Subject: Ball launchers for table tennis, framework tender

Hello,

We run the city's sports halls and also buy for schools and clubs in the region. Players often train alone, and coaches lose much of each session picking up balls. We need a floor-standing table tennis ball launcher with its own collecting net, 2,000 a year. We want a mid-range machine: price weighs heavily in the scoring, but so do repairs. Our caretakers have ordinary hand tools, and a player must be able to clear a jam with none.

It stands at one end of a standard table (2,740 x 1,525 mm, 760 mm high, net posts 152.5 mm outside the side lines) and serves 40 mm, 2.7 g balls to the far half. From one spot it should reach both corners of the far end line, with flat shots and with lobs, up to 80 balls a minute, each to a new place if wanted. Balls should leave at up to 15 m/s, with top, back, side or mixed spin chosen separately from speed. The outlet should start no more than 250 mm above the table and rise by at least 120 mm.

The net should catch returns across the whole table end, up to 350 mm above the table top, and close the sides as far as the table's own net. Eighty balls should circulate without anyone touching them.

The halls are indoors and dusty. Sessions last two hours. Afterwards one person folds the machine, rolls it away and stands it in a space 600 mm wide; now and then it is lifted into a car, so 17 kg is the limit.

Supply is 220 V mains, rating 108 W. Electrical safety follows IEC 60335-1, including its 10 degree tilt test. We buy the wired hand controller separately; it has a five-pin GX16 plug.

Regards,
Equipment purchasing, municipal sports department

The designer's answer:

**What the table dictates**

I put the mast 1,815 mm behind the table's net, which is 445 mm behind the table's end. The far end line is then 3,185 mm away, and its corners need atan(762.5 / 3,185) = 13.5 degrees of swing each way. I take 20. At 20 degrees the full table width is covered from 762.5 / tan 20 = 2,095 mm, that is from 280 mm beyond the net.

At 80 balls a minute there are 0.75 s between balls, and the head must swing within that. A ball weighs almost nothing, so the loads that count are a jam, the head's inertia, the overhanging net, and a knock that tips the machine.

**Balls fall, so the feeder sits low**

Returned balls roll downhill. A hopper above the head would still need a lift to fill it, and a feeder of its own on top. So the net drains into a bowl, the bowl into a feeder in the base, and the feeder pushes one queue of balls up through the hollow mast to the head.

The net's floor drops from 695 mm at the table's corners to 566 mm at a 96 mm drain, a slope of about 9 degrees if the cloth is taut. The bowl's rim is 40 mm below. The bowl holds about 5.4 litres; half filled by 33.5 cm³ balls, that is 80, and more stand in the mast. Balls arch over a narrow neck, so a stirrer turns beside it. Its arms are close-wound springs that bend at about 1 N and wedge neither ball nor finger.

The balls pass under a ten-pocket delivery wheel of 70 mm radius. A 30 rpm worm gear motor drives it 3:1, so 10 rpm gives 100 balls a minute. Twenty-five balls in the mast weigh 25 x 0.0027 x 9.81 = 0.7 N, or 0.05 N m at the wheel. The drive gives 1.3 N m; the rest is for friction and a sticky ball. A current limit holds a jam to 1.4 N m, or 20 N on a ball. A leaf spring stops the queue from falling back.

**Spin separate from speed**

One wheel against a pad is cheapest. But the ball then rolls along the pad: at 15 m/s it always spins at 15 / 0.02 = 750 rad/s, and never flies without spin. Two wheels with their own motors give speed by their mean and spin by their difference, so I take two.

They are 60 mm across with a 37.5 mm gap, which squeezes ball and tyres by 2.5 mm in all. At 16,000 rpm the rims run at pi x 0.06 x 16,000 / 60 = 50 m/s. The ball slips, and I expect about 20 m/s at most. Each wheel is a light aluminium cup with a 4 mm tyre. At top speed the tyre pulls on its bond with 1,150 x 0.004 x 0.028 x 1,676² = 0.36 MPa, so the rubber is cured onto a primed hub.

The barrel turns 90 degrees each way in an acetal ring, with a detent every 45 degrees. That gives four spin axes, two directions on each, and no spin. It tilts from -10 to +30 degrees. The head weighs about 0.8 kg at 76 mm, or 0.6 N m, so the clamp at 28 mm radius must hold 21 N by friction. At a friction of 0.15 that takes 21 / 0.15 = 140 N of clamping, or about 0.14 N m on an M5 thumb screw, which fingers give easily.

**A mast that swings, rises and stays hollow**

The balls come up the swing axis, so no ordinary motor can sit there. An aluminium turret with a 44 mm bore runs in two 50 x 65 x 7 bearings, and a stepper beside it drives a 20 to 90 tooth belt. Forty degrees in 0.7 s needs 4 x 0.70 / 0.7² = 5.7 rad/s². With about 0.025 kg m² that is 0.14 N m against 0.75 available. A pin and two lugs stop the turret at 23 degrees; it homes there slowly, then to a magnet. A steel wire coil carries the balls round the bend.

For height I could lift net and head together, but the trough would then leave the table's end. So only the head's mast rises, 150 mm, on telescoping tubes, and the net stays on the fixed column. The mast weighs about 25 N. Two O-rings brake it, so it doesn't drop when the collar's hand screw is opened. Squeezed by 0.45 mm, or 15%, they would hold 30 to 70 N, and worn ones could slip. So they are squeezed by 0.55 mm, or 18%, which gives about 37 to 86 N; raising the mast then takes up to 111 N. They still need a wear test.

The net hangs forward: 3.7 kg x 9.81 x 0.3 m = 10.9 N m. The lower column is 47.6 x 2.1 mm because balls pass through it, with a section modulus of 3,275 mm³, so this costs it only 3.3 MPa, and 6063-T6 yields at about 170. Two nylon clamps hold all four lower tubes in a steel channel.

**Keeping it upright**

A tall mast on a base 356 mm wide wants weight low down. The plate that joins the castors is therefore 6.35 mm steel, about 3.3 kg, and doubles as ballast.

Folded, with the head raised and swung, the machine has its centre of gravity about 520 mm up. With the front castors 168 mm apart and the rear ones 296, I estimate that it would tip sideways at 9.96 degrees, just short of the tilt test's 10. The tipping line would be 520 x tan 9.96 = 91 mm away. So each castor stands 10 mm further out, at 188 and 316 mm. That makes it 101 mm, and atan(101 / 520) = 11.0 degrees.

**The net as a fan**

Two hoops are fixed. Two arms and two stays each turn on one bolt, with a second bolt in a slot as stop. Arms and hoops are 12.7 mm steel tube; elbows carry the arms forward below the table's corners. Roof and sides are knitted mesh, so the player's side stays visible; the floor is woven, so balls roll. Wings strap to the table's net posts. Between wing and table 801.5 - 762.5 = 39 mm stay open, and a slow ball that presses the mesh aside would drop through. So a 60 mm strip of stiff webbing is sewn along each wing, 20 mm above the table top. It slopes down across the gap and lies 18 mm on the table, so that the ball rolls back. With these straps open and one thumb screw loosened, the whole net lifts out on its square pin.

**Making 2,000 a year**

That volume pays for moulds but not for stamping tools. Covers, bowl and bridge are moulded ABS, with flame-retardant grades for chassis, shells, door and mains cover; tube clamps, neck and motor mounts are glass-filled nylon. Moulding asks for draft, even walls of about 2.5 mm and cored bosses. Sheet steel is laser-cut and bent. Tubes are sawn or bent, most round metal parts turned, and the two collars die-cast and then bored. Cloth is die-cut; the longest pieces, the uprights and the window panel are cut by laser. Motors, bearings, belt, supply, connectors and castors are bought.

**Wires, assembly, repair**

The inlet feeds an enclosed 24 V, 4.5 A supply. In play the drives take 2 x 1.3 + 0.35 + 0.35 + 0.5 A, with logic 3.95 A, or 95 W. A screwed cover shuts off the mains corner. Leads climb a thin conduit beside the column, with a loop in the case for the height; the head's two leads unplug under the bridge.

The case is welded and coated first, then come castors, tubes, feeder, electrics and shells, then deck and bowl. The mast is built separately and slides on, followed by the head and the net. For a jam, one knob frees the door and three thumb screws free the clear guard; the delivery wheel then slides off its shaft.

**Against the brief**

- Far corners: met for flat shots. Lobs are missed with the head raised. A motor cover meets a hoop at wide swing: at full tilt 14 degrees are left with the head low, just enough, but only 9 with it fully raised. Hoops 224 mm apart cause this. They, and the arms that fold up beside them, must stand wider apart, by an amount still to be found.
- Rate: met, 100 a minute. A new place each time: met from side to side by calculation, 40 degrees in 0.7 s, though that leaves only 0.05 s to settle, which is to be tested; from corner to corner, 27 degrees, 0.18 s are left. Missed for length, since the feed waits while a wheel speeds up. The main board must change wheel speeds while feeding, on the 4.5 - 3.95 = 0.55 A that the supply has left; how far it gets in 0.75 s is to be tested.
- 15 m/s: to be tested. Spin: every direction can be set; how much a slipping ball takes up is to be tested.
- Outlet: met, 219 mm above the table with the barrel level, rising 150. Above 60 mm of lift a mesh panel must be pulled off.
- Catching: the mouth is 1,603 mm wide and at least 439 mm above the table, and the sides are closed as far as the table's net, where the wings still reach 155 mm above the table. Webbing strips bridge the 39 mm beside the table; whether a hard return drags them off its edge is to be tested. Still missed at the shot's opening, about 210 x 215 mm, where a return can hit the head or get through. It grows when the mesh panel is off. A loose mesh cuff round the neck, clear of the wheels, must close it; how it follows the head is to be worked out.
- Eighty balls: capacity met; free running to be tested.
- Folding: met, about 450 mm across the frame. That leaves 600 - 450 = 150 mm for wider hoops and arms. Whether one person can fold it alone is to be tried.
- Mass: met by my sum of the parts, 15.3 kg against 17. The rating sheet carries the same figure; the first machine gets weighed and the sheet corrected.
- 220 V and the GX16 plug: met. The 108 W are the supply's output (24 x 4.5); it draws more than that from the mains at full load. IEC 60335-1 lets a motor-operated appliance of this size draw 20% over its rating, here 130 W, so the supply must reach 108 / 130 = 83% efficiency, which is to be tested. Other electrical safety, and two hours' heat and dust: to be tested. The standard's 80 mm test finger reaches the wheels, which begin 31 mm inside the muzzle, so the muzzle must grow by about 50 mm. The chassis lies under the mains corner, where plain ABS would be a weak spot, so it is flame-retardant too.
- Tilt test: to be tested. I estimate 11.0 degrees at worst, folded with the head raised and swung, and more in use.
- Jams without tools: met in bowl and feeder, missed in the bend above the mast, where the neck must be unscrewed. Its screws and the tilt pivots' must become thumb screws that can't shake loose; their room beside the motor box is to be checked. Repairs with hand tools: met for feeder, wheels and main board, missed for the swing bearings, which need a press. So a mast with bearings and leads fitted is sold as a spare; whether the leads' plugs pass the narrow conduit must be tried. Stirrer and wheel leads share one plug type, controller and display another, so they must be checked after a repair until the main board has a different plug for each.
- Price: not costed; parts, moulds and assembly must be added up before release.

The wheels are not balanced, so vibration also needs a test. The thin stays carry the net, not a person who leans on it. Leant on, they must yield before the machine tips. I estimate that they don't: a stay's root yields at 68 mm³ x 355 MPa / 800 mm = 30 N on its tip, but 150 N x 120 / 720 = 25 N there tips the machine sideways. The stays need a root that gives way sooner and still carries the net, which is then to be tested.

**Open points**

- Wheel speed control, wider hoops and arms, mesh cuff, longer muzzle, distinct board plugs and thumb screws are still to be designed; the model that follows has none of them yet.
- Its release waits for these, for the stays, for the costing, and for the tests above.

design.py (build123d, millimetres) builds the pieces and their assembly, and ends with product, the parts list, where each made piece names the folder of its shop programs. Its other words: bodies: what moves as one, the first standing still; joins: how the copies of a body hold; joints: a tree, each at 0 in the pose drawn; stops: copies that meet at the end of a range; couples: gears, screws, belts and cables; followers: pushed along until they touch; cables: drawn only; order: each copy with the way it comes from, and how far; show: about six seconds of the product at work; slings: cloth or cord fast to two bodies; bends: pressed aside as the other moves; yearly: how many are made in a year; spec: the ratings, loads, sizes and flows of such a product; drives: what moves each axis; tools: tool points with their payload. Part 1 of 5:

FILE: design.py
import functools
import math

from build123d import *


# Two-wheel table tennis ball launcher with its collecting net. The column stands on the origin and the shot goes to -x.
# Pieces that lie along the case (shells, race, neck) are drawn with X along the product, Y up and Z towards the door.

BALL = 40
WALL = 2.5  # mouldings
SHEET = 1.52  # case band and inner frame
CLEAR = {2.2: 2.5, 2.9: 3.2, 3: 3.4, 3.5: 3.9, 4: 4.5, 4.2: 4.6, 5: 5.5}  # clearance holes by screw
PILOT = {2.2: 1.7, 2.9: 2.3, 3.5: 2.7, 4.2: 3.3}  # pilot holes for tapping screws
CLINCH = {3: (4.2, 6.3, 1.5), 5: (6.4, 8.7, 2)}  # self-clinching nuts: hole, body, its height
TIGHT = 0.08  # press fits in plastics; those that carry load also have a flat, knurl, flange or shoulder

# Chassis
CASTOR_H, CASTOR_D, CASTOR_W, CASTOR_TRAIL = 49, 40, 40, 16
CASTORS = [(x, side * y) for x, y in ((-226, 94), (108, 158)) for side in (-1, 1)]
CHASSIS_Z, CHASSIS_H, CHASSIS_WALL, CHASSIS_EDGE = 48, 24, 3, 7
CHASSIS_SIDE = [(-260, 112, 40), (-170, 112, 30), (-150, 56, 25), (55, 56, 55), (78, 178, 22), (138, 178, 22), (150, 50, 150)]  # x, y, corner radius
CHASSIS_PLAN = [(x, -y, r) for x, y, r in CHASSIS_SIDE] + CHASSIS_SIDE[::-1]
CHASSIS_RIBS = [-120, -60, 0]
STEM_ROOM = 0.6  # a recess over each castor's stem
PLATE_T, PLATE_INSET = 6.35, 6  # the plate carries the case out to the castors, and is the ballast
FOOT_SCREWS = [(x, y) for x in (-238, 128) for y in (-17, 17)]  # close to the band's ends, so that its feet stay stiff

# Case
CASE_X0, CASE_X1, CASE_Z0, CASE_Z1 = -251, 141, CHASSIS_Z + CHASSIS_H, 287
CASE_FRONT_R, CASE_REAR_R = 30, 20
BAND_W, BAND_FOOT = 56, 45
BAND_PLAN = [(CASE_X0, CASE_Z0, 2 * SHEET), (CASE_X1, CASE_Z0, 2 * SHEET), (CASE_X1, CASE_Z1, CASE_REAR_R), (CASE_X0, CASE_Z1, CASE_FRONT_R)]
SHELL_PLAN = [(CASE_X0 - 1, CASE_Z0 + 0.3, 11), (CASE_X1 + 1, CASE_Z0 + 0.3, 11), (CASE_X1 + 1, CASE_Z1 - 0.2, CASE_REAR_R), (CASE_X0 - 1, CASE_Z1 - 0.2, CASE_FRONT_R)]
SHELL_H, SHELL_EDGE = 20, 9
FRAME_Y = BAND_W / 2 - SHEET  # the inner frame's face towards the door
STANDOFFS, STANDOFF_L = [(-215, 135), (-215, 191), (90, 92), (105, 246)], 60
RAIL_Z = 266  # lower edge of the rail that backs the tube clamps on the door's side
HATCH_PLAN = [(-206, 84, 45), (76, 84, 8), (76, 259, 8), (-181, 259, 8), (-206, 217, 8)]  # guard and delivery wheel come out through it
DOOR_X1, DOOR_Z0, DOOR_Z1, DOOR_H = 120, 82, 263, 11
DOOR_NOSE = [(-183, DOOR_Z1, 12), (-247, 160, 30), (-208, DOOR_Z0, 75)]
DOOR_PLAN = [(DOOR_X1, DOOR_Z0, 10), (DOOR_X1, DOOR_Z1, 10), *DOOR_NOSE]
DOOR_KNOB = (-222, 164)
DOOR_TABS, TAB_W, TAB_HOOK = [125, 215], 14, 3.5
GRILLE_AT, GRILLE_D, GRILLE_H, GRILLE_FACE, GRILLE_PITCH, GRILLE_HOLE = (-106, 182), 82, 14, 54, 5.5, 2.8
WINDOW_AT, WINDOW_W, WINDOW_H, WINDOW_T, BEZEL, BEZEL_H = (-140, 117), 78, 22, 2, 8, 5
BULGE_PLAN = [(129, DOOR_Z0, 12), (129, DOOR_Z1, 12), *DOOR_NOSE]  # far shell, first step
STEP_PLAN = [(122, 89, 8), (122, 150, 8), (-63, 150, 8), (-63, 254, 8), (-180, 254, 9), (-238, 160, 24), (-203, 89, 68)]  # second step
HUMP_PLAN = [(-176, 212, 10), (-70, 212, 10), (-70, 275, 10), (-176, 275, 10)]  # over the feed motor
BULGE_H, STEP_H, HUMP_H, BADGE_H = 33.5, 39, 42, 49
BADGE_AT, BADGE_D = (-155, 221), 64
LOUVRE_AT, LOUVRES, LOUVRE_PITCH, LOUVRE_SIZE = (68, 119), 12, 6, (2.5, 42)
BAFFLE_SIZE, BAFFLE_T, BAFFLE_GAP = (86, 47), 1, 3.5  # behind the louvres: air goes round it, a wire or a splash doesn't
FAR_SCREWS = [(-232, 105, SHELL_H), (-228, 240, SHELL_H), (-20, 104, STEP_H), (48, 247, BULGE_H), (117, 243, BULGE_H)]  # x, z, height of the shell there

# Feeder: the balls fall down the neck, go round under the delivery wheel and rise into the column
NECK_X = -176
FEED_X, FEED_Z = -106, 180
FEED_R, ELBOW_R, RACE_TOP = FEED_X - NECK_X, 100, 254
RACE_W, RACE_H = 44, 47  # passage: in the wheel's plane, and across it
POCKETS, FEED_WHEEL_T = 10, 3
MODULE, GEAR_TEETH, PINION_TEETH, GEAR_W, BACKLASH = 1.25, 60, 20, 8, 0.25
PINION_Z = FEED_Z + MODULE * (GEAR_TEETH + PINION_TEETH) / 2
FEED_SHAFT_D, FEED_SHAFT_FLAT, JOURNAL_D, JOURNAL_L = 9.525, 3.2, 6, 7
BUSH_D, BUSH_L, BUSH_FLANGE, BUSH_FLANGE_T = 8, 6, 12, 1
FEED_SPAN = RACE_H / 2 - BUSH_FLANGE_T - 0.1  # half the length between the bushes
RACE_SCREWS = [(-129, 162), (-83, 162), (-76, 215)]
GUARD_SCREWS, GUARD_LUG, GUARD_POST = [(-186, 114), (12, 155)], 12, (-147.5, 248.5)
CHECK_AT, CHECK_T, CHECK_W, CHECK_L, CHECK_LEAN, CHECK_Z = (33, 196), 0.38, 5, 40, 22, 10
CHECK_PEG, CHECK_PEG_D = 7, 2.5  # keeps the leaf from turning about its screw
COUNTER_AT = (-35, 234)  # the leaf pushes each ball against the inner wall, which presses this switch's lever in by 3

# Tubes: x, lower diameter and wall
COLUMN = (0, 47.625, 2.1, 50.8, 1.4)
CONDUIT = (35, 12.7, 0.9, 15.875, 1.4)
POST = (98, 19.05, 1.5, 25.4, 3)
LIFT = 150
TUBE_Z0, TUBE_Z1, NECK_TOP = RACE_TOP + 0.5, 826, 374
CLAMP_X0, CLAMP_X1, CLAMP_Z, CLAMP_H = -213, 121, 269, 26
CLAMP_SCREWS, CLAMP_ROW = [-208, -144, -32, 49, 116], 8
CLAMP_PILOT, RAIL_PILOT_DEEP = 3.6, 8.7  # filled nylon takes a wide pilot; the rail's screws enter the same bosses from outside
CLAMPED = [(NECK_X, COLUMN[1]), COLUMN[:2], CONDUIT[:2], POST[:2]]
SLEEVE_Z, STOP_Z, STOP_SLOT = 610, 624, 4.763
COLLAR_Z, COLLAR_H, COLLAR_WALL = 620, 18, 4  # the upper collar rises with the head; the lower one stays, and carries the net
NET_COLLAR_Z, UPPER_Z = COLLAR_Z - COLLAR_H, COLLAR_Z + 1  # the second is where the upper column and conduit begin
PINCH_Y, PINCH_W, PINCH_GAP = 36, 16, 3  # the collars' split lugs: their screw, their width, the slit
COLUMN_SLIT = (3.175, 40)  # lets the collar squeeze the upper column onto the lower
NET_PIN_X, NET_PIN_W, NET_SOCKET_D, NET_SCREW_Z = -52, 12.7, 26, 628  # the pin is square
BRAKE_RING, BRAKE_ROOT, BRAKE_GROOVE, BRAKE_LAND, BRAKE_STEM = (14, 3), 14.5, 4, 2, 15  # two O-rings, squeezed 18 %, brake the mast's 25 N with 37 to 86 N
BRAKE_H = 2 * BRAKE_GROOVE + 3 * BRAKE_LAND
POST_TOP = TUBE_Z1 - BRAKE_H - 2

# Deck, stirrer and bowl
DECK_X0, DECK_X1, DECK_W, DECK_H = -207, 128, 60, 46
DECK_PLAN = [(DECK_X0, -DECK_W / 2, 29.5), (DECK_X1, -DECK_W / 2, 22), (DECK_X1, DECK_W / 2, 22), (DECK_X0, DECK_W / 2, 29.5)]
DECK_TOP = CASE_Z1 + DECK_H
DECK_SCREWS = [(x, y) for x in (-139, 64) for y in (-15, 15)]
STIR_X, STIR_D, STIR_TOP = -111, 5.9, 437
STIR_PINS, STIR_PIN = [(426, 0), (432, 90)], (3, 24)  # height and turn of each cross pin; its diameter and length
STIR_ARM, STIR_COIL, STIR_WIRE = (4, 49), 5, 1  # a close-wound spring on each end of each pin gives way at about 1 N
COUPLING_Z, COUPLING_D, COUPLING_H = DECK_TOP + 3, 22, 18
BOWL_Z, SPIGOT_D, RING_D, RING_H = 352, 53, 62, 17
BOWL_TOP, BOWL_FLOOR, STIR_HOLE = 524, 3.5, 7.5
FUNNEL_D = 70  # where the floor ends and the cone into the neck begins
BOWL_ROWS = [(394, -216, -134, 38, 35), (403, -246, -90, 61, 46), (418, -281, -61, 82, 52), (441, -314, -47, 93, 54), (478, -336, -42, 97, 55), (BOWL_TOP, -342, -40, 99, 55)]  # z, front, rear, half width, corner radius
RIM_OUT, RIM_IN, RIM_H = 3.5, 10, 12

# Bridge and swing drive
BRIDGE_Z, BRIDGE_H, BRIDGE_R, BRIDGE_X1 = 803, 57, 36, 128
BRIDGE_PLAN = [(-BRIDGE_R, -BRIDGE_R, BRIDGE_R - 0.2), (BRIDGE_X1, -BRIDGE_R, 22), (BRIDGE_X1, BRIDGE_R, 22), (-BRIDGE_R, BRIDGE_R, BRIDGE_R - 0.2)]
BRIDGE_TOP, SOCKET_TOP, CONDUIT_TOP = BRIDGE_Z + BRIDGE_H, 828, 815
LID_H, TIER_H, TIER_X0, TIER_X1, TIER_W = 10, 16, 38, 149, 84
LID_SCREWS = [(x, y) for x in (44, 78, 107) for y in (-27.5, 27.5)]  # the last four also hold the motor plate
LEAD_SOCKETS, LEAD_THREAD, DRIVER_HOLE = [(58, -16), (58, 16)], 10, 6  # the head's leads plug in under the bridge
SEAT_RIBS = [32, 61, 90, 135, 180, 225, 270, 299, 328]  # round the lower bearing; the first and last, which take the head's weight, run into two screws' bosses
TONGUE_T, TONGUE_H = 1.2, 2.5  # the lid's edge enters the bridge, and keeps the two bearings in line
TIE_POST_AT, TIE_POST_D, TIE_POST_H = 8.5, 3.4, 7  # beside the conduit's mouth; the harness hangs on it
BOX_TIERS = [(51, 147, 82, 0, 8), (55, 146, 78, 8, 46), (63, 130, 62, 46, 81)]  # front, rear, width, from, to
BOX_WALL, BOX_SCREWS = 2, [(136.5, -25), (136.5, 25)]
VENT_AT, VENTS, VENT_PITCH, VENT_SIZE = (92, 63), 12, 4, (2, 22)
BEARING_D, BEARING_OD, BEARING_B = 50, 65, 7
BEARING_Z = [834, BRIDGE_TOP]
TURRET_BORE, TURRET_NOSE, TURRET_COLLAR, TURRET_KNURL, MAGNET_Z = 44, 49.8, 53.5, 50.4, 857
BELT_PITCH, BELT_W, BELT_TEETH, BELT_BACK, BELT_LAND, BELT_TOOTH = 2, 6, 158, 0.376, 0.254, 0.75  # GT2
TURRET_TEETH, MOTOR_TEETH, PULLEY_W = 90, 20, 8
STEPPER_X, MOTOR_PLATE_T = 100.5, 1.9
STEPPER_S, STEPPER_L, STEPPER_P, STEPPER_PILOT, STEPPER_D, STEPPER_OUT = 42.3, 48, 31, 22, 5, 24  # NEMA 17
STEPPER_SCREWS = [(x * STEPPER_P / 2, y * STEPPER_P / 2) for x in (-1, 1) for y in (-1, 1)]
BELT_Z = BEARING_Z[0] + BEARING_B + 4.5
STEPPER_OUTLET = (6, 16, 10)  # its lead's socket, on the rear cap
SWING, SWING_STOP = 20, 23
SWING_PIN, SWING_PIN_Z, SWING_LUG = (4, 14), 852, 20  # a pin in the turret meets two lugs of the lid, each so many degrees long

# Neck: an open wire coil bends forward from the turret to the tilt axis
BEND_Z, BEND_R, BEND_ANGLE = 890, 90, 80
COIL_D, COIL_WIRE, COIL_TURNS, COIL_FROM, COIL_ANGLE = 47.2, 2, 39, 0.9, 77
COIL_TEETH = [(0.75, 37.75), (1.25, 37.25)]  # near and far half of the neck: so many turns along the coil, a tooth reaches between two wires and holds its end
TOOTH_W, TOOTH_T, TOOTH_TIP = 4, 0.9, 21.8  # the tip stays behind the coil's bore
CUFF_FROM, CUFF_TO, CUFF_R = 57, 76, 31
FOOT_R, FOOT_Y0, FOOT_Y1, PEG_Y, PEG_D = 35, -19, 5, -11, 4
CHEEK_Z, PIVOT_Z = 31.5, 35
TRIM_PLAN, TRIM_T = [(-17, 6, 2), (24, 6, 2), (-41, 73, 3.5)], 1.21
TILT, TILT_LOCK_R, TILT_LOCK_ANGLE = (-10, 30), 28, -28
TILT_X = BEND_R * (math.cos(math.radians(BEND_ANGLE)) - 1)
TILT_Z = BEND_Z + BEND_R * math.sin(math.radians(BEND_ANGLE))

# Head: distances run forward from the tilt axis
YOKE_T, YOKE_AT, YOKE_HALF, YOKE_STRAP, YOKE_PLATE, PIVOT_D = 1.9, 13, PIVOT_Z + 0.2, 32, 66, 5.5
ROLL_RING_D, ROLL_RING_L, ROLL_SCREW_R, ROLL, DETENT_STEP = 69, 19, 31.3, 90, 45
ROLL_MID = YOKE_AT + ROLL_RING_L / 2
BARREL_BORE, BARREL_JOURNAL, BARREL_D, MUZZLE_D = 43, 48.9, 51, 53.5
BARREL_FROM, BARREL_TO, MUZZLE_L = 6.5, 120, 6.5
STOP_PIN_AT, STOP_PIN_D, STOP_PIN_R = 10.9, 4, 27.5  # it stops the roll and keeps the barrel in its ring
DIMPLE_D, DIMPLE_PILOT, DIMPLE_DEEP = 2.8, 1.5, 1.2  # countersunk 90 degrees
NIP, WHEEL_D, WHEEL_W, WHEEL_GAP = 76, 60, 18, 37.5  # the rims run at up to 50 m/s; the ball slips on them and leaves at up to about 20
WHEEL_AT = (WHEEL_D + WHEEL_GAP) / 2
PORT_L, PORT_W, PORT_FLOOR = 44, 22, WHEEL_GAP / 2 - 1  # each wheel slides in sideways through a notch across the barrel
HUB_D, HUB_RIM, HUB_WEB, HUB_BOSS, HUB_BOSS_L = 52, 1.5, 2, 12, 7  # a light cup under a thin tyre, 38 g in all
MOUNT_L, MOUNT_H, MOUNT_D, MOUNT_SPLIT, MOUNT_PLATE = 74, 56, 29, 0.3, (19, 22)
MOUNT_LUGS, GUARD_LUGS, COVER_LUGS = (33, 31), (27.5, WHEEL_AT + 27.5), 25
GUARD_R, GUARD_DEEP, COVER_R, COVER_L = 34.5, 32, 21, 64
MOTOR_D, MOTOR_L, MOTOR_SHAFT, MOTOR_FLAT, MOTOR_OUT, MOTOR_BOSS, MOTOR_HOLES, MOTOR_TAGS = 35.8, 50, 5, 2, 20, 13, 25, 11.8  # 545 can
AIR_HOLE, AIR_R, AIR_ANGLES = 4.5, 12.5, (60, 120, 240, 300)  # the motor's fan draws air in through the mount, and blows it out through the cover's cap

# Worm gear motors of the feed and the stirrer
WORM_BOX, WORM_END, WORM_CAN, WORM_SHAFT, WORM_FLAT, WORM_OUT = (46, 32, 25), 14.5, (24.4, 31), 6, 2.5, 14
WORM_BOSS, WORM_HOLES = 10, [(x, y) for x in (-25, 8) for y in (-9, 9)]

# Electrics
SUPPLY_AT, SUPPLY_SIZE = (71, 163), (97, 129, 30)
SUPPLY_HOLES = [(x, y) for x in (-38.5, 38.5) for y in (-52.5, 52.5)]
INLET_Z, INLET_CUT, INLET_SCREWS = 108, (27.5, 47.5), 40  # IEC 60320 C14 with fuse and switch
SOCKET_Z, SOCKET_HOLE = 115, 16.2  # GX16, in the front end
EARTH_AT, EARTH_TURN = (84, 122), -50  # the coat is masked round the stud
MAINS_X, MAINS_TOP, MAINS_WALL, MAINS_SCREWS = 74, 136, 2, [(67.5, 80), (132, 142.5)]  # the screwed cover over the mains corner
FRAME_GROMMETS, DECK_GROMMET, GROMMET_HOLE = [(108, 85), (-2, 128), (-53, 242), (66, 247)], -45, 12  # mains, 24 V, race, board
BOARD_T, BOARD_LIFT = 1.6, 10
MAIN_AT, MAIN_SIZE, MAIN_HOLES = (84, 188), (80, 100), (72, 92)
MAIN_PLUGS = {"feed": (-22, 43), "stirrer": (-11, 43), "counter": (0, 43), "upper wheel": (11, 43), "lower wheel": (22, 43), "stepper": (34, 24), "home": (34, 8), "power": (-22, -42), "controller": (-2, -43), "display": (18, -43), "speaker": (-32, 13)}
DISPLAY_PLUG, SENSOR_PLUG = (42, 0), (3, 0)
PH_PITCH = 2  # JST PH: the speaker's plug has two ways, the ball counter's three and the feed motor's four
DISPLAY_SIZE, DISPLAY_HOLES, DISPLAY_Z = (108, 28), 99, 3
SENSOR_AT, SENSOR_SIZE, SENSOR_HOLES, SENSOR_Z = (46, 0), (36, 22), [(13.5, -6.5), (13.5, 6.5)], MAGNET_Z + 0.5  # the flat Hall chip lies above the magnet's axis, where the field turns up through it
SENSOR_SLIDE = 9  # the board slides so far forward, between the upper bearing and the swing pin

# Net
BRACKET_T, BRACKET_X, BRACKET_Z = 2.66, NET_PIN_X - NET_PIN_W / 2, COLLAR_Z + COLLAR_H
BRACKET_SIDE = [(72, 0, 8), (84, -34, 14), (138, -34, 8), (138, 30, 8), (122, 46, 8), (122, 112, 8)]  # y, height, corner radius
NET_PIN_L = 128
FRAME_D, TUBE_WALL, STAY_D, STAY_WALL, TUBE_HOLE = 12.7, 0.9, 9.525, 1.6, 4.3
HINGE_HOLE, HINGE_WASHER = 4.2, 0.8  # arms and stays turn on one bolt, between nylon washers; the other runs in a slot whose ends stop them
ARM_FOLD, STAY_FOLD = 87, 45  # folded, they stand beside the hoops
HOOP_X, HOOP_Y, HOOP_Z = BRACKET_X - BRACKET_T - FRAME_D / 2, 112, 662
HOOP = (456, 64, 150, 300, (13, 53))  # first leg, bend, its radius, last leg, bolt holes
ARM_PIVOT, ARM_RISE = (128, 652), 3  # its outer bolt
ARM, ARM_ELBOW = (80, 4, 25, 585, HOOP[4]), (79, 25, 325)  # after its elbow it runs forward to the table's corner
ARM_SPRING = 2  # the elbow is bent so many degrees less than it sits, and keeps the trough's front edge taut with 17 N
STAY_ROOT, STAY_RISE = (BRACKET_X + HINGE_WASHER + STAY_D / 2, 30, 695), 35
STAY, STAY_PAST = (653, 82, 250, 179, (12, 52)), 6  # its end runs past the corner's middle
CORNER_D, CORNER_H, CORNER_DROP = 25, 36, 22
CLOTH, TAPE, SLEEVE_PLAY, ELBOW_PLAY = 0.5, 20, 0.3, 1.2  # an arm's sleeve is wider, to slip round the elbow
UPRIGHT_W, UPRIGHT_SCREW, UPRIGHT_EAR = 25, -14, 8  # the tape by which the corner carries the arm's tip
LOOP_AT, LOOP_ANGLE = 35.8, 6  # where the net hangs on the stay's bend
EAVE_DROP, WINDOW_Z0, WINDOW_Z1 = 26, 860, 1075
DRAIN, DRAIN_R, FLOOR_FRONT_Z = (-200, 62, 566), 48, 605
STRAP_AT, STRAP_W, STRAP_L, STRAP_T, BUCKLE_BAR = 16, 25, 100, 1.2, 3  # a strap at each elbow; the two buckle the folded net together
TABLE_NET_X, TABLE_POST_Y, TABLE_POST_D = -1815, 915, 22  # ITTF table: the posts stand 152.5 outside the side lines
WING_Z0, WING_Z1, WING_SAG = 765, 915, [(-750, 1080), (-1080, 975), (-1420, 925)]


# ---------------------------------------------------------------- shapes that many pieces share


def outline(corners, inset=0):
    """A polygon through (x, y, corner radius), drawn in by inset."""
    with BuildSketch() as shape:
        Polygon(*[c[:2] for c in corners], align=None)
        for x, y, radius in corners:
            if radius:
                fillet(shape.vertices().sort_by_distance((x, y, 0))[0], radius)
        if inset:
            offset(amount=-inset)
    return shape.sketch


def oblong(x0, x1, y0, y1, radius=0, inset=0):
    radius = radius and max(radius - inset, 0.5)
    return outline([(x0 + inset, y0 + inset, radius), (x1 - inset, y0 + inset, radius), (x1 - inset, y1 - inset, radius), (x0 + inset, y1 - inset, radius)])


def disc(d, at=(0, 0)):
    with BuildSketch() as shape:
        with Locations(at):
            Circle(d / 2)
    return shape.sketch


def prism(shape, z0, z1, draft=1.0, edge=0):
    """The shape stands on z0 and narrows by the draft towards z1, where its edge is rounded."""
    with BuildPart() as raised:
        extrude(shape, amount=abs(z1 - z0), taper=draft)
        if edge:
            fillet(raised.edges().group_by(Axis.Z)[-1], edge)
        if z1 < z0:
            mirror(about=Plane.XY, mode=Mode.REPLACE)
    return raised.part.translate((0, 0, z0))


def boss(d, z0, z1, draft=0.5):
    """A round of diameter d at z0 that narrows by the draft towards z1."""
    seat, high = Plane((0, 0, z0), x_dir=(1, 0, 0), z_dir=(0, 0, z1 - z0)), abs(z1 - z0)
    return Solid.make_cone(d / 2, d / 2 - high * math.tan(math.radians(draft)), high, seat) if draft else Solid.make_cylinder(d / 2, high, seat)


def rod(d, z0, z1):
    return boss(d, z0, z1, 0)


def pilot(screw, z0, z1):
    """A deep cored hole for a tapping screw that enters at z0."""
    return boss(PILOT[screw] + 0.1, z0, z1, 0.55)


def turned(profile):
    """A body of revolution about Z through (diameter, z)."""
    with BuildPart() as body:
        with BuildSketch(Plane.XZ):
            Polygon(*[(d / 2, z) for d, z in profile], align=None)
        revolve(axis=Axis.Z)
    return body.part


def d_bore(d, flat):
    with BuildSketch() as shape:
        Circle(d / 2)
        with Locations((flat, 0)):
            Rectangle(d, d, align=(Align.MIN, Align.CENTER), mode=Mode.SUBTRACT)
    return shape.sketch


def lasso(big, small, span):
    """What a taut loop encloses round two circles of these radii, the small one along X."""
    wrap = math.degrees(math.acos((big - small) / span))
    with BuildSketch() as loop:
        Circle(big)
        add(disc(2 * small, (span, 0)))
        Polygon(polar(big, wrap), polar(big, -wrap), polar(small, -wrap, (span, 0)), polar(small, wrap, (span, 0)), align=None)
    return loop.sketch


def polar(radius, angle, about=(0, 0)):
    return about[0] + radius * math.cos(math.radians(angle)), about[1] + radius * math.sin(math.radians(angle))


def facing(point, way):
    """The place at this point whose Z looks that way."""
    return Plane(origin=point, z_dir=way).location


def on_case(x, z, y=0, side=-1):
    """A place in the case's plane: X along the product, Z towards the door (side -1) or away from it (side 1)."""
    return Location((x, y, z), (-90 * side, 0, 0))


def tube(d, wall, length):
    with BuildPart() as piece:
        with BuildSketch():
            Circle(d / 2)
            Circle(d / 2 - wall, mode=Mode.SUBTRACT)
        extrude(amount=length)
    return piece.part


# ---------------------------------------------------------------- chassis and case


def chassis_body(inset=0):
    return prism(outline(CHASSIS_PLAN, inset), 0, CHASSIS_H - inset, 2, CHASSIS_EDGE - inset)


@functools.cache
def chassis_skin():
    with BuildSketch() as treads:  # the sunk panels on the rear feet
        add(outline(CHASSIS_PLAN, CHASSIS_EDGE + 3))
        add(oblong(CASE_X0 - 20, 40, -200, 200), mode=Mode.SUBTRACT)
        Rectangle(400, 2 * (BAND_W / 2 + SHELL_H + 6), mode=Mode.SUBTRACT)
    with BuildPart() as skin:
        add(chassis_body())
        add(prism(treads.sketch, CHASSIS_H - 0.6, CHASSIS_H + 1, 0), mode=Mode.SUBTRACT)
    return skin.part


def make_chassis():
    under, plate = CHASSIS_H - CHASSIS_WALL, CASTOR_H + PLATE_T - CHASSIS_Z
    waist = CHASSIS_SIDE[2][1] - CHASSIS_WALL + 0.8
    with BuildPart() as chassis:
        add(chassis_skin())
        add(chassis_body(CHASSIS_WALL), mode=Mode.SUBTRACT)
        for x in CHASSIS_RIBS:
            add(prism(oblong(x - 1.1, x + 1.1, -waist, waist), under + 0.5, plate, 0.6))
        with Locations(*FOOT_SCREWS):
            add(boss(11.5, under + 0.5, plate))
            add(boss(CLEAR[5] + 0.4, plate, CHASSIS_H, 0.6), mode=Mode.SUBTRACT)
        with Locations(*CASTORS):  # rings that bear on the plate round the castors' nuts
            add(boss(21.5, under + 0.5, plate))
            add(boss(17, plate, under + STEM_ROOM), mode=Mode.SUBTRACT)
    return chassis.part


def make_base_plate():
    with BuildPart() as plate:
        with BuildSketch():
            add(outline(CHASSIS_PLAN, PLATE_INSET))
            with Locations(*CASTORS):
                Circle(8.4 / 2, mode=Mode.SUBTRACT)  # M8
            with Locations(*FOOT_SCREWS):
                Circle(6 / 2, mode=Mode.SUBTRACT)
        extrude(amount=PLATE_T)
    return plate.part


BAND_TOP_HOLES = [(x, 0, d + 0.5) for x, d in CLAMPED] + [(DECK_GROMMET, 0, GROMMET_HOLE)]  # x, y, diameter
INLET_NUTS = [(side * INLET_SCREWS / 2, INLET_Z) for side in (-1, 1)]


def make_case_band():
    """The black strip round the case; it carries the inlet and the controller's socket."""
    with BuildPart() as band:
        with BuildSketch():
            add(outline(BAND_PLAN))
            add(outline(BAND_PLAN, SHEET), mode=Mode.SUBTRACT)
            add(oblong(CASE_X0 + BAND_FOOT, CASE_X1 - BAND_FOOT, CASE_Z0 - 1, CASE_Z0 + 5), mode=Mode.SUBTRACT)
        extrude(amount=BAND_W / 2, both=True)
        for x, y, d in BAND_TOP_HOLES + [(x, y, CLINCH[3][0]) for x, y in DECK_SCREWS]:
            with Locations(facing((x, CASE_Z1, y), (0, 1, 0))):
                Hole(d / 2, 2 * SHEET)
        with Locations(*[facing((x, CASE_Z0, y), (0, -1, 0)) for x, y in FOOT_SCREWS]):
            Hole(CLINCH[5][0] / 2, 2 * SHEET)
        with Locations(facing((CASE_X0, SOCKET_Z, 0), (-1, 0, 0))):
            Hole(SOCKET_HOLE / 2, 2 * SHEET)
        with BuildSketch(Plane((CASE_X1, 0, 0), x_dir=(0, 0, -1), z_dir=(1, 0, 0))):
            with Locations(*INLET_NUTS):
                Circle(CLINCH[3][0] / 2)
            with Locations((0, INLET_Z)):
                RectangleRounded(*INLET_CUT, 1.5)
        extrude(amount=-2 * SHEET, mode=Mode.SUBTRACT)
    return band.part


def shifted(points, by):
    return [(x + by[0], y + by[1]) for x, y in points]


MAIN_SCREWS = shifted([(x * MAIN_HOLES[0] / 2, y * MAIN_HOLES[1] / 2) for x in (-1, 1) for y in (-1, 1)], MAIN_AT)
SUPPLY_SCREWS = shifted(SUPPLY_HOLES, SUPPLY_AT)
FEED_MOTOR_SCREWS = shifted(WORM_HOLES, (FEED_X, PINION_Z))
FRAME_NUTS = RACE_SCREWS + STANDOFFS + MAINS_SCREWS


def make_inner_frame():
    """The steel web inside the band"""
    holes = [(FRAME_NUTS + MAIN_SCREWS, CLINCH[3][0]), (SUPPLY_SCREWS + FEED_MOTOR_SCREWS, CLEAR[3]), ([EARTH_AT], 4),
             ([s[:2] for s in FAR_SCREWS] + [(x, CLAMP_Z + CLAMP_ROW) for x in CLAMP_SCREWS], CLEAR[4.2]), ([(FEED_X, FEED_Z), (FEED_X, PINION_Z)], WORM_BOSS + 1), (FRAME_GROMMETS, GROMMET_HOLE)]
    with BuildPart() as frame:
        with BuildSketch():
            add(outline(BAND_PLAN, SHEET))
            for places, d in holes:
                with Locations(*places):
                    Circle(d / 2, mode=Mode.SUBTRACT)
        extrude(amount=SHEET)
    return frame.part


def make_case_rail():
    """With band and frame it makes a channel round the foot of the mast"""
    with BuildPart() as rail:
        with BuildSketch():
            add(outline(BAND_PLAN, SHEET))
            add(oblong(CASE_X0, CASE_X1, CASE_Z0, RAIL_Z), mode=Mode.SUBTRACT)
            with Locations(*[(x, CLAMP_Z + CLAMP_ROW) for x in CLAMP_SCREWS]):
                Circle(CLEAR[4.2] / 2, mode=Mode.SUBTRACT)
        extrude(amount=SHEET)
    return rail.part


MAINS_DEEP, MAINS_LUG = 2 * FRAME_Y, 2.5


def mains_cover_body(inset=0):
    """Stands on the inner frame. The band closes its rear side, the band's foot and the chassis its lower one."""
    x1, z0 = CASE_X1 - SHEET - 0.2, CASE_Z0 + SHEET + 0.2
    with BuildPart() as body:
        add(prism(oblong(MAINS_X, x1 + 20, z0 - 20, MAINS_TOP, 5, inset), 0, MAINS_DEEP - inset, 0.7, 3 - inset))
        if not inset:
            for (x, z), (dx, dz) in zip(MAINS_SCREWS, ((4, 0), (0, -4))):
                add(prism(oblong(x - 4.5, x + 4.5 + dx, z - 4.5 + dz, z + 4.5, 3), 0, MAINS_LUG))
            add(prism(oblong(MAINS_X - 20, x1, z0, MAINS_TOP + 20, 2), 0, MAINS_DEEP, 0.5), mode=Mode.INTERSECT)
    return body.part


def make_mains_cover():
    """Keeps the inlet's tabs, the mains wires and the earth stud from a hand in the hatch"""
    with BuildPart() as cover:
        add(mains_cover_body())
        add(mains_cover_body(MAINS_WALL), mode=Mode.SUBTRACT)
        with Locations(*MAINS_SCREWS):
            add(rod(CLEAR[3], 0, MAINS_LUG), mode=Mode.SUBTRACT)
        with Locations(STANDOFFS[2]):
            add(rod(7, MAINS_DEEP - MAINS_WALL, MAINS_DEEP), mode=Mode.SUBTRACT)
    return cover.part


def shell_body(inset=0):
    return prism(outline(SHELL_PLAN, inset), 0, SHELL_H - inset, 2, SHELL_EDGE - inset)


WELL_FLOOR = STANDOFF_L - FRAME_Y - BAND_W / 2  # where the near shell meets the standoffs


@functools.cache
def near_shell_skin():
    with BuildPart() as skin:
        add(shell_body())
        with Locations(*STANDOFFS):
            add(boss(8, SHELL_H + 1, WELL_FLOOR + WALL, 1), mode=Mode.SUBTRACT)
    return skin.part


def make_near_shell():
    with BuildPart() as shell:
        add(shell_body())
        add(shell_body(WALL), mode=Mode.SUBTRACT)
        add(prism(outline(HATCH_PLAN), SHELL_H - WALL, SHELL_H, 0), mode=Mode.SUBTRACT)  # the way to the feeder
        for z in DOOR_TABS:
            add(prism(oblong(DOOR_X1 - WALL - TAB_HOOK - 2, DOOR_X1 + 0.2, z - TAB_W / 2 - 0.5, z + TAB_W / 2 + 0.5), SHELL_H - WALL, SHELL_H, 0), mode=Mode.SUBTRACT)
        with Locations(*STANDOFFS):
            add(boss(12, SHELL_H - 1, WELL_FLOOR, 1))
            add(boss(8, SHELL_H + 1, WELL_FLOOR + WALL, 1), mode=Mode.SUBTRACT)
            add(rod(CLEAR[3], WELL_FLOOR, WELL_FLOOR + WALL), mode=Mode.SUBTRACT)
        with Locations(DOOR_KNOB):
            add(boss(10, SHELL_H - 1, SHELL_H - 9))
            add(rod(5, SHELL_H - 9, SHELL_H), mode=Mode.SUBTRACT)  # M4 insert
    return shell.part


@functools.cache
def far_shell_body(inset=0):
    """Drawn towards -Z, away from the door."""
    with BuildPart() as body:
        add(shell_body(inset))
        for plan, high in ((BULGE_PLAN, BULGE_H), (STEP_PLAN, STEP_H), (HUMP_PLAN, HUMP_H)):
            add(prism(outline(plan, inset), SHELL_H - 4, high - inset, 3, 4 - inset))
        add(prism(disc(BADGE_D - 2 * inset, BADGE_AT), SHELL_H - 4, BADGE_H - inset, 3, 5 - inset))
        with Locations(BADGE_AT):
            add(boss(BADGE_D - 22 + inset, BADGE_H + 1, BADGE_H - 1.5 - inset, 10), mode=Mode.SUBTRACT)
        mirror(about=Plane.XY, mode=Mode.REPLACE)
    return body.part


def make_far_shell():
    with BuildPart() as shell:
        add(far_shell_body())
        add(far_shell_body(WALL), mode=Mode.SUBTRACT)
        with BuildSketch(Plane.XY.offset(-STEP_H)):
            with Locations(LOUVRE_AT):
                with GridLocations(LOUVRE_PITCH, 0, LOUVRES, 1):
                    SlotOverall(LOUVRE_SIZE[1], LOUVRE_SIZE[0], rotation=90)
        extrude(amount=WALL, mode=Mode.SUBTRACT)
        with Locations(LOUVRE_AT), GridLocations(BAFFLE_SIZE[0] - 4, 0, 2, 1):  # ribs that carry the baffle
            add(prism(oblong(-0.9, 0.9, 1 - BAFFLE_SIZE[1] / 2, BAFFLE_SIZE[1] / 2 - 1), WALL - STEP_H - 0.2, WALL - STEP_H + BAFFLE_GAP))
        for x, z, high in FAR_SCREWS:
            with Locations((x, z)):
                add(boss(8.4, 1 - high, 0))
                add(pilot(4.2, 0, WALL - high), mode=Mode.SUBTRACT)
    return shell.part


def make_louvre_baffle():
    with BuildPart() as baffle:
        with BuildSketch():
            RectangleRounded(*BAFFLE_SIZE, 1)
        extrude(amount=BAFFLE_T)
    return baffle.part


DISPLAY_SCREWS = shifted([(-DISPLAY_HOLES / 2, 0), (DISPLAY_HOLES / 2, 0)], WINDOW_AT)


def window_frame(margin, radius=1):
    x, z = WINDOW_AT
    return oblong(x - WINDOW_W / 2 - margin, x + WINDOW_W / 2 + margin, z - WINDOW_H / 2 - margin, z + WINDOW_H / 2 + margin, radius)


@functools.cache
def door_body(inset=0):
    with BuildPart() as body:
        add(prism(outline(DOOR_PLAN, inset), 0, DOOR_H - inset, 8, 4 - inset))
        add(prism(disc(GRILLE_D - 2 * inset, GRILLE_AT), DOOR_H - 3, DOOR_H + GRILLE_H - inset, 18, 3.5 - inset))
        add(prism(window_frame(BEZEL - 1.6 * inset, 3 - 0.6 * inset), DOOR_H - 3, DOOR_H + BEZEL_H - inset, 6))
        if not inset:
            add(prism(disc(GRILLE_FACE, GRILLE_AT), DOOR_H + GRILLE_H - 0.8, DOOR_H + GRILLE_H, 0), mode=Mode.SUBTRACT)
    return body.part


def make_door():
    top, hook = DOOR_H + GRILLE_H, -WALL - 0.2
    holes = [(x * GRILLE_PITCH / 2, y * GRILLE_PITCH * 0.866) for x in range(-10, 11) for y in range(-5, 6) if (x + y) % 2 == 0]
    with BuildPart() as door:
        add(door_body())
        add(door_body(WALL), mode=Mode.SUBTRACT)
        with BuildSketch(Plane.XY.offset(top)):
            with Locations(*shifted([h for h in holes if math.hypot(*h) < GRILLE_FACE / 2 - 2.5], GRILLE_AT)):
                Circle(GRILLE_HOLE / 2)
        extrude(amount=-WALL, mode=Mode.SUBTRACT)
        add(prism(window_frame(0), DOOR_H + BEZEL_H - WALL, DOOR_H + BEZEL_H, 0), mode=Mode.SUBTRACT)
        with Locations(DOOR_KNOB):
            add(boss(9.5, DOOR_H - 1, 0))
            add(boss(CLEAR[4] + 0.2, 0, DOOR_H), mode=Mode.SUBTRACT)
        with Locations(*DISPLAY_SCREWS):
            add(boss(5.4, DOOR_H - 1, DISPLAY_Z))
            add(rod(PILOT[2.2], DISPLAY_Z, DOOR_H - 1.8), mode=Mode.SUBTRACT)
        for z in DOOR_TABS:  # hooks that catch behind the shell
            add(prism(oblong(DOOR_X1 - WALL, DOOR_X1, z - TAB_W / 2, z + TAB_W / 2), 0, hook, 0))
            add(prism(oblong(DOOR_X1 - WALL, DOOR_X1 + TAB_HOOK, z - TAB_W / 2, z + TAB_W / 2), hook, hook - 2, 2))
    return door.part


def make_window():
    with BuildPart() as window:
        with BuildSketch():
            RectangleRounded(WINDOW_W + 6, WINDOW_H + 6, 1.5)
        extrude(amount=WINDOW_T)
    return window.part


# ---------------------------------------------------------------- feeder


def race_plan(out, top=RACE_TOP):
    """All that lies inside the balls' path, widened by out. The path leaves the wheel at 45 degrees."""
    rise = FEED_Z - FEED_X - (FEED_R + out) * math.sqrt(2)
    return outline([(NECK_X - out, top, 0), (NECK_X - out, rise + NECK_X - out, FEED_R + out), (out, rise + out, ELBOW_R + out), (out, top, 0)])


CHECK_LUG = (RACE_W / 2 - 10, CHECK_AT[0] + 8, CHECK_AT[1] - 11, CHECK_AT[1] + 6, 3)


@functools.cache
def race_skin(clear):
    """One half of the ball race, from its parting up: the clear guard, or (mirrored) the race itself."""
    with BuildPart() as skin:
        add(prism(race_plan(RACE_W / 2 + 3), 0, FRAME_Y, 0.7, 2))
        for x, z in GUARD_SCREWS:
            with Locations(Location((x, z, 0), math.degrees(math.atan2(FEED_Z - z, FEED_X - x)))):
                add(prism(oblong(-GUARD_LUG / 2, GUARD_LUG, -GUARD_LUG / 2, GUARD_LUG / 2, 5.5), 0, 3))
                if not clear:
                    add(boss(10, 3, 8, 1))
        if clear:
            with Locations((FEED_X, FEED_Z)):
                add(boss(BUSH_D + 6, RACE_H / 2, RACE_H / 2 + BUSH_L, 1))
        else:
            add(prism(oblong(*CHECK_LUG), 0, CHECK_Z + 4))
            with Locations(CHECK_AT):
                add(boss(6.5, CHECK_Z + 4, CHECK_Z + 6.5, 1))
    return skin.part


def race_half(clear):
    floor = RACE_H / 2
    with BuildPart() as half:
        add(race_skin(clear))
        add(prism(race_plan(RACE_W / 2 + 0.3, RACE_TOP + 5), 0, floor, 0.7), mode=Mode.SUBTRACT)
        add(prism(race_plan(-RACE_W / 2, RACE_TOP - 0.6), floor, FEED_WHEEL_T + 1, 0.7))  # the inner wall stops short of the wheel
        add(prism(race_plan(-RACE_W / 2 - WALL, RACE_TOP + 5), FEED_WHEEL_T + 1, floor, 0.7), mode=Mode.SUBTRACT)
        with Locations((FEED_X, FEED_Z)):
            add(rod(BUSH_D - TIGHT, floor, floor + BUSH_L), mode=Mode.SUBTRACT)
        with Locations(GUARD_POST):
            add(boss(9.6, floor, 0))
            add(boss(5, 0 if clear else 8, FRAME_Y, 0.55), mode=Mode.SUBTRACT)
        with Locations(*GUARD_SCREWS, GUARD_POST):
            add(rod(CLEAR[4] if clear else 5, 0, 8), mode=Mode.SUBTRACT)
    return half.part


def make_guard():
    return race_half(True)


COUNTER_SCREWS = shifted([(0, -4.75), (0, 4.75)], COUNTER_AT)


def make_race():
    floor = RACE_H / 2
    with BuildPart() as race:
        add(race_half(False))
        add(prism(oblong(FEED_X - 30, FEED_X + 16, PINION_Z - 16, PINION_Z + 16, 5), floor, FRAME_Y, 0), mode=Mode.SUBTRACT)  # room for the pinion
        with Locations(*RACE_SCREWS):
            add(rod(CLEAR[3], floor, FRAME_Y), mode=Mode.SUBTRACT)
        with Locations(FRAME_GROMMETS[2]):
            add(rod(GROMMET_HOLE + 5, floor, FRAME_Y), mode=Mode.SUBTRACT)
        with Locations(*COUNTER_SCREWS):
            add(boss(5.4, floor, 3.2))
            add(pilot(2.2, 3.2, floor - 3), mode=Mode.SUBTRACT)
        add(prism(oblong(RACE_W / 2 - 12, CHECK_AT[0] + 12, CHECK_AT[1] - 13, CHECK_AT[1] + 28), 0, CHECK_Z, 2), mode=Mode.SUBTRACT)  # the check spring's way in
        with Locations(CHECK_AT):
            add(rod(PILOT[2.9], CHECK_Z, CHECK_Z + 6.5), mode=Mode.SUBTRACT)
        with Locations(polar(CHECK_PEG, CHECK_LEAN - 90, CHECK_AT)):
            add(boss(CHECK_PEG_D, CHECK_Z, CHECK_Z - 1.5, 2))
        mirror(about=Plane.XY, mode=Mode.REPLACE)
    return race.part


CHECK_R, CHECK_FOOT, CHECK_TOE, CHECK_BLADE, CHECK_RISE = 1.6, 9, 4, 6, 4  # bend radius, width of the foot, its tip and the blade from the screw, blade above the foot
CHECK_ROOT = 2  # radius where the blade leaves the foot, for it bends there at every ball
CHECK_TAIL, CHECK_PEG_HOLE = (-2.8, 2.8, -CHECK_PEG - 3, 0), CHECK_PEG_D + 0.2


def make_check_spring():
    """A leaf that the balls push aside, so that the queue can't fall back. Its foot lies on z = 0, the blade runs along Y."""
    with BuildPart() as leaf:
        with BuildSketch(Plane.XZ):
            add(outline([(CHECK_TOE, 0, 0), (CHECK_TOE, CHECK_T, 0), (CHECK_T - CHECK_BLADE, CHECK_T, CHECK_R), (CHECK_T - CHECK_BLADE, CHECK_W + CHECK_RISE, 0), (-CHECK_BLADE, CHECK_W + CHECK_RISE, 0), (-CHECK_BLADE, 0, CHECK_R + CHECK_T)]))
        extrude(amount=CHECK_FOOT / 2, both=True)
        with Locations((-CHECK_BLADE, 0, CHECK_RISE)):
            Box(CHECK_T, CHECK_L, CHECK_W, align=Align.MIN)
        fillet(leaf.edges().filter_by(Axis.X).sort_by_distance((-CHECK_BLADE, CHECK_FOOT / 2, CHECK_RISE))[0], CHECK_ROOT)
        extrude(oblong(*CHECK_TAIL), amount=CHECK_T)
        extrude(disc(CLEAR[2.9]) + disc(CHECK_PEG_HOLE, (0, -CHECK_PEG)), amount=CHECK_T, mode=Mode.SUBTRACT)
    return leaf.part


def gear_outline(teeth, turn=0):
    """Involute teeth of 20 degrees."""
    pitch = MODULE * teeth / 2
    base, root, tip = pitch * math.cos(math.radians(20)), pitch - 1.25 * MODULE, pitch + MODULE
    involute = lambda r: math.tan(math.acos(base / r)) - math.acos(base / r)
    half = lambda r: math.degrees((math.pi * MODULE - BACKLASH) / 4 / pitch + involute(pitch) - involute(max(r, base)))
    with BuildSketch() as gear:
        with BuildLine():
            for k in range(teeth):
                a, b = turn + 360 * k / teeth, turn + 360 * (k + 1) / teeth
                ThreePointArc(*[polar(r, a - half(r)) for r in (root, pitch, tip)])
                Line(polar(tip, a - half(tip)), polar(tip, a + half(tip)))
                ThreePointArc(*[polar(r, a + half(r)) for r in (tip, pitch, root)])
                Line(polar(root, a + half(root)), polar(root, b - half(root)))
        make_face()
    return gear.sketch


@functools.cache
def gear_blank(teeth, turn=0):
    return prism(gear_outline(teeth, turn), 0, GEAR_W, 0)


def spur_gear(teeth, bore, hub, turn=0):
    with BuildPart() as gear:
        add(gear_blank(teeth, turn))
        add(boss(MODULE * (teeth - 2.5) - 5, 0, GEAR_W - 3, 1), mode=Mode.SUBTRACT)
        add(boss(hub, GEAR_W - 3, 0, 1))
        add(prism(bore, 0, GEAR_W, 0), mode=Mode.SUBTRACT)
    return gear.part


def feed_bore():
    return d_bore(FEED_SHAFT_D + 0.1, FEED_SHAFT_FLAT + 0.05)


def make_feed_gear():
    return spur_gear(GEAR_TEETH, feed_bore(), FEED_SHAFT_D + 6)

def make_pinion():
    """Its long hub ends just short of the delivery wheel, so that it can't creep off the motor's shaft."""
    hub, reach = WORM_SHAFT + 5, FEED_SPAN - FEED_WHEEL_T / 2 - 1
    with BuildPart() as pinion:
        add(spur_gear(PINION_TEETH, d_bore(WORM_SHAFT - TIGHT, WORM_FLAT), hub, 180 / PINION_TEETH))
        add(boss(hub, GEAR_W, reach, 1))
        add(boss(WORM_SHAFT + 0.8, reach, GEAR_W, 1), mode=Mode.SUBTRACT)
    return pinion.part


def make_delivery_wheel():
    with BuildSketch() as star:
        Circle(FEED_R + 2)
        with PolarLocations(FEED_R, POCKETS):
            Circle(BALL / 2 + 0.3, mode=Mode.SUBTRACT)
        fillet(star.vertices(), 1)
    with BuildPart() as wheel:
        add(prism(star.sketch, -FEED_WHEEL_T / 2, FEED_WHEEL_T / 2, 0))
        with PolarLocations(FEED_R * 0.42, POCKETS // 2):
            add(boss(22, FEED_WHEEL_T / 2, -FEED_WHEEL_T / 2, 1), mode=Mode.SUBTRACT)
        add(boss(FEED_SHAFT_D + 6, 0, FEED_SPAN))
        add(boss(FEED_SHAFT_D + 6, -FEED_WHEEL_T / 2, GEAR_W - FEED_SPAN))
        seat = (-FEED_WHEEL_T / 2, GEAR_W - FEED_WHEEL_T / 2)
        add(prism(feed_bore(), *seat, 0), mode=Mode.SUBTRACT)
        add([prism(feed_bore(), z, side * FEED_SPAN, -0.55) for z, side in zip(seat, (-1, 1))], mode=Mode.SUBTRACT)
    return wheel.part


FEED_SHAFT_END = [(JOURNAL_D - 1.05, FEED_SPAN + JOURNAL_L), (JOURNAL_D - 0.05, FEED_SPAN + JOURNAL_L - 0.5), (JOURNAL_D - 0.05, FEED_SPAN), (FEED_SHAFT_D - 0.6, FEED_SPAN), (FEED_SHAFT_D, FEED_SPAN - 0.3)]


def make_feed_shaft():
    with BuildPart() as shaft:
        add(turned([(0, FEED_SPAN + JOURNAL_L), *FEED_SHAFT_END, *[(d, -z) for d, z in FEED_SHAFT_END[::-1]], (0, -FEED_SPAN - JOURNAL_L)]))
        with Locations((FEED_SHAFT_FLAT, 0, 0)):
            Box(FEED_SHAFT_D, FEED_SHAFT_D, 4 * FEED_SPAN, align=(Align.MIN, Align.CENTER, Align.CENTER), mode=Mode.SUBTRACT)
    return shaft.part


def saddles(extra):
    with BuildPart() as rounds:
        for x, d in [*CLAMPED, (DECK_GROMMET, 7)]:  # the last is the way of the stirrer's lead
            with Locations((x, 0, FRAME_Y)):
                Cylinder(d / 2 + extra, 2 * CLAMP_H, rotation=(90, 0, 0))
    return rounds.part


@functools.cache
def tube_clamp_skin():
    with BuildPart() as skin:
        add(prism(oblong(CLAMP_X0, CLAMP_X1, -CLAMP_H / 2, CLAMP_H / 2, 5), 0, FRAME_Y - 0.5, 0.7))
        add(saddles(0), mode=Mode.SUBTRACT)
        with Locations(*[(x, -CLAMP_ROW) for x in CLAMP_SCREWS]):
            add(boss(CLAMP_PILOT, FRAME_Y, RAIL_PILOT_DEEP, 0.55), mode=Mode.SUBTRACT)
    return skin.part


def make_tube_clamp():
    """Two of these squeeze the four lower tubes; each one's screws bite into the other."""
    with BuildPart() as pockets:
        add(prism(oblong(CLAMP_X0, CLAMP_X1, -CLAMP_H / 2, CLAMP_H / 2, 5, WALL), 0, FRAME_Y - 0.5 - WALL, 0.7))
        add(saddles(WALL), mode=Mode.SUBTRACT)
        with Locations(*[(x, 0) for x in CLAMP_SCREWS]):
            for y, d in ((CLAMP_ROW, 9.2), (-CLAMP_ROW, 8.4)):
                with Locations((0, y)):
                    add(boss(d, FRAME_Y, 0), mode=Mode.SUBTRACT)
    with BuildPart() as clamp:
        add(tube_clamp_skin())
        add(pockets.part, mode=Mode.SUBTRACT)
        with Locations(*[(x, CLAMP_ROW) for x in CLAMP_SCREWS]):
            add(boss(CLEAR[4.2] + 0.4, 0, FRAME_Y, 0.55), mode=Mode.SUBTRACT)
        with Locations(*[(x, -CLAMP_ROW) for x in CLAMP_SCREWS]):
            add(boss(CLAMP_PILOT, 0, RAIL_PILOT_DEEP, 0.55), mode=Mode.SUBTRACT)
    return clamp.part


# ---------------------------------------------------------------- deck, stirrer and bowl

STIR_MOTOR_SCREWS = [(STIR_X - x, y) for x, y in WORM_HOLES]
DECK_WELL = (8, WALL)  # diameter, floor


@functools.cache
def deck_skin():
    with BuildPart() as skin:
        add(prism(outline(DECK_PLAN), 0, DECK_H, 1, 3))
        with Locations((POST[0], 0)):
            add(boss(POST[1] + 6.5, DECK_H - 1, DECK_H + 6, 1))
        with Locations(*DECK_SCREWS):
            add(boss(DECK_WELL[0], DECK_H + 1, DECK_WELL[1]), mode=Mode.SUBTRACT)
    return skin.part


def make_deck():
    with BuildPart() as deck:
        add(deck_skin())
        add(prism(outline(DECK_PLAN, WALL), 0, DECK_H - WALL, 1, 0.5), mode=Mode.SUBTRACT)
        with Locations(*DECK_SCREWS):
            add(boss(DECK_WELL[0] + 4, DECK_H - 1, 0))
            add(boss(DECK_WELL[0], DECK_H + 1, DECK_WELL[1]), mode=Mode.SUBTRACT)
            add(rod(CLEAR[3], 0, DECK_WELL[1]), mode=Mode.SUBTRACT)
        for x, d in CLAMPED:
            with Locations((x, 0)):
                add(boss(d + 0.6, DECK_H - WALL, DECK_H + 6, 1), mode=Mode.SUBTRACT)
        with Locations(*STIR_MOTOR_SCREWS):
            add(rod(CLEAR[3], DECK_H - WALL, DECK_H), mode=Mode.SUBTRACT)
        with Locations((STIR_X, 0)):
            add(rod(WORM_BOSS + 1, DECK_H - WALL, DECK_H), mode=Mode.SUBTRACT)
    return deck.part


COUPLING_SCREWS, COUPLING_BORE = [4.5, 13.5], WORM_SHAFT + 0.1
COUPLING_OUTSIDE = [(COUPLING_D - 2, COUPLING_H), (COUPLING_D, COUPLING_H - 1), (COUPLING_D, 0.5), (COUPLING_D - 1, 0)]


def make_coupling():
    with BuildPart() as coupling:
        add(turned([(COUPLING_BORE, COUPLING_H), *COUPLING_OUTSIDE, (COUPLING_BORE, 0)]))
        with Locations(*[facing((0, 0, z), (-1, 0, 0)) for z in COUPLING_SCREWS]):
            add(rod(4, 0, COUPLING_D), mode=Mode.SUBTRACT)  # M4
    return coupling.part


STIR_FOOT = COUPLING_Z + COUPLING_H / 2


def make_stirrer():
    with BuildPart() as shaft:
        add(rod(STIR_D, 0, STIR_TOP - STIR_FOOT))
        for z, turn in STIR_PINS:
            with Locations(facing((0, 0, z - STIR_FOOT), (*polar(1, turn), 0))):
                Cylinder(STIR_PIN[0] / 2, 2 * STIR_D, mode=Mode.SUBTRACT)
    return shaft.part


def make_inlet_tube():
    return tube(*COLUMN[1:3], NECK_TOP - TUBE_Z0)


RING_BORE, RING_OUTSIDE = SPIGOT_D + 0.4, [(RING_D - 2, RING_H), (RING_D, RING_H - 1), (RING_D, 1), (RING_D - 2, 0)]


def make_neck_ring():
    with BuildPart() as ring:
        add(turned([(RING_BORE, RING_H), *RING_OUTSIDE, (RING_BORE, 0)]))
        with Locations(facing((0, 0, RING_H / 2), (0, 1, 0))):
            add(rod(4, 0, RING_D), mode=Mode.SUBTRACT)  # M4
    return ring.part


def bowl_loft(inset):
    """The bowl's outside, or the room inside it, which stands on its floor and runs past the rim."""
    with BuildPart() as body:
        for k, (z, x0, x1, half, radius) in enumerate(BOWL_ROWS):
            lift = inset and BOWL_FLOOR * (1, 0.9, 0.6, 0.2, 0, 0.3)[k]
            with BuildSketch(Plane.XY.offset(z + lift - BOWL_Z)):
                add(oblong(x0 - NECK_X, x1 - NECK_X, -half, half, radius, inset * (0.3, 0.45, 0.75, 0.97, 1, 1)[k]))
        loft()
    return body.part


@functools.cache
def bowl_skin():
    with BuildPart() as skin:
        add(bowl_loft(0))
        add(boss(SPIGOT_D + 0.7, BOWL_ROWS[0][0] - BOWL_Z, 0))
        add(turned([(0, NECK_TOP - BOWL_Z + 2), (SPIGOT_D, NECK_TOP - BOWL_Z + 2), (FUNNEL_D + 2.5, BOWL_ROWS[0][0] - BOWL_Z), (0, BOWL_ROWS[0][0] - BOWL_Z)]))
        add(boss(COLUMN[1] + 0.8, 0, NECK_TOP - BOWL_Z), mode=Mode.SUBTRACT)
    return skin.part


@functools.cache
def bowl_room():
    floor = BOWL_ROWS[0][0] + BOWL_FLOOR - BOWL_Z
    with BuildPart() as room:
        add(bowl_loft(WALL))
        add(turned([(0, NECK_TOP - BOWL_Z), (RACE_W, NECK_TOP - BOWL_Z), (FUNNEL_D, floor), (0, floor)]))
        with Locations((STIR_X - NECK_X, 0)):
            add(rod(STIR_HOLE, floor - BOWL_FLOOR, floor + 15))
    return room.part


def make_bowl(drilled=True):
    with BuildPart() as bowl:
        add(bowl_skin())
        add(bowl_room(), mode=Mode.SUBTRACT)
        if drilled:
            with Locations(facing((0, 0, RING_H / 2), (0, 1, 0))):
                add(rod(CLEAR[4], 0, RING_D), mode=Mode.SUBTRACT)
    return bowl.part


def rim_plan(inset):
    _, x0, x1, half, radius = BOWL_ROWS[-1]
    return oblong(x0 - NECK_X, x1 - NECK_X, -half, half, radius, inset)


@functools.cache
def bowl_rim_skin():
    with BuildPart() as skin:
        add(prism(rim_plan(-RIM_OUT), 0, RIM_H, 2))
        add(prism(rim_plan(RIM_IN - 0.5), RIM_H, 0, 2), mode=Mode.SUBTRACT)
        fillet(skin.edges().group_by(Axis.Z)[-1], 2.5)
    return skin.part


def make_bowl_rim():
    with BuildPart() as groove:
        add(prism(rim_plan(WALL - RIM_OUT), 0, RIM_H - WALL, 2))
        add(prism(rim_plan(RIM_IN - 0.5 - WALL), RIM_H - WALL, 0, 2), mode=Mode.SUBTRACT)
    with BuildPart() as rim:
        add(bowl_rim_skin())
        add(groove.part, mode=Mode.SUBTRACT)
    return rim.part


# ---------------------------------------------------------------- mast and swing drive


def make_lower_column():
    return tube(*COLUMN[1:3], TUBE_Z1 - TUBE_Z0)


def make_upper_column():
    wide, long = COLUMN_SLIT
    with BuildPart() as column:
        add(tube(*COLUMN[3:], SOCKET_TOP - UPPER_Z))
        with BuildSketch(Plane.XZ):
            SlotOverall(2 * long, wide, rotation=90)
        extrude(amount=-COLUMN[3], mode=Mode.SUBTRACT)
    return column.part


END_BUSH_L, END_BUSH_LIP = 6, 1.5
LOWER_CONDUIT_Z = CLAMP_Z - CLAMP_H / 2 - END_BUSH_L - 1


def make_lower_conduit():
    return tube(*CONDUIT[1:3], CONDUIT_TOP - 2 - LOWER_CONDUIT_Z)


def make_upper_conduit():
    return tube(*CONDUIT[3:], CONDUIT_TOP - UPPER_Z)


STOP_TRAVEL = LIFT + 2 - (STOP_SLOT - 4)  # between the centres of the slot's ends; the screw is M4
STOP_MIDDLE = STOP_Z + LIFT / 2 - 1  # going down, the collars meet before the screw reaches the slot's end
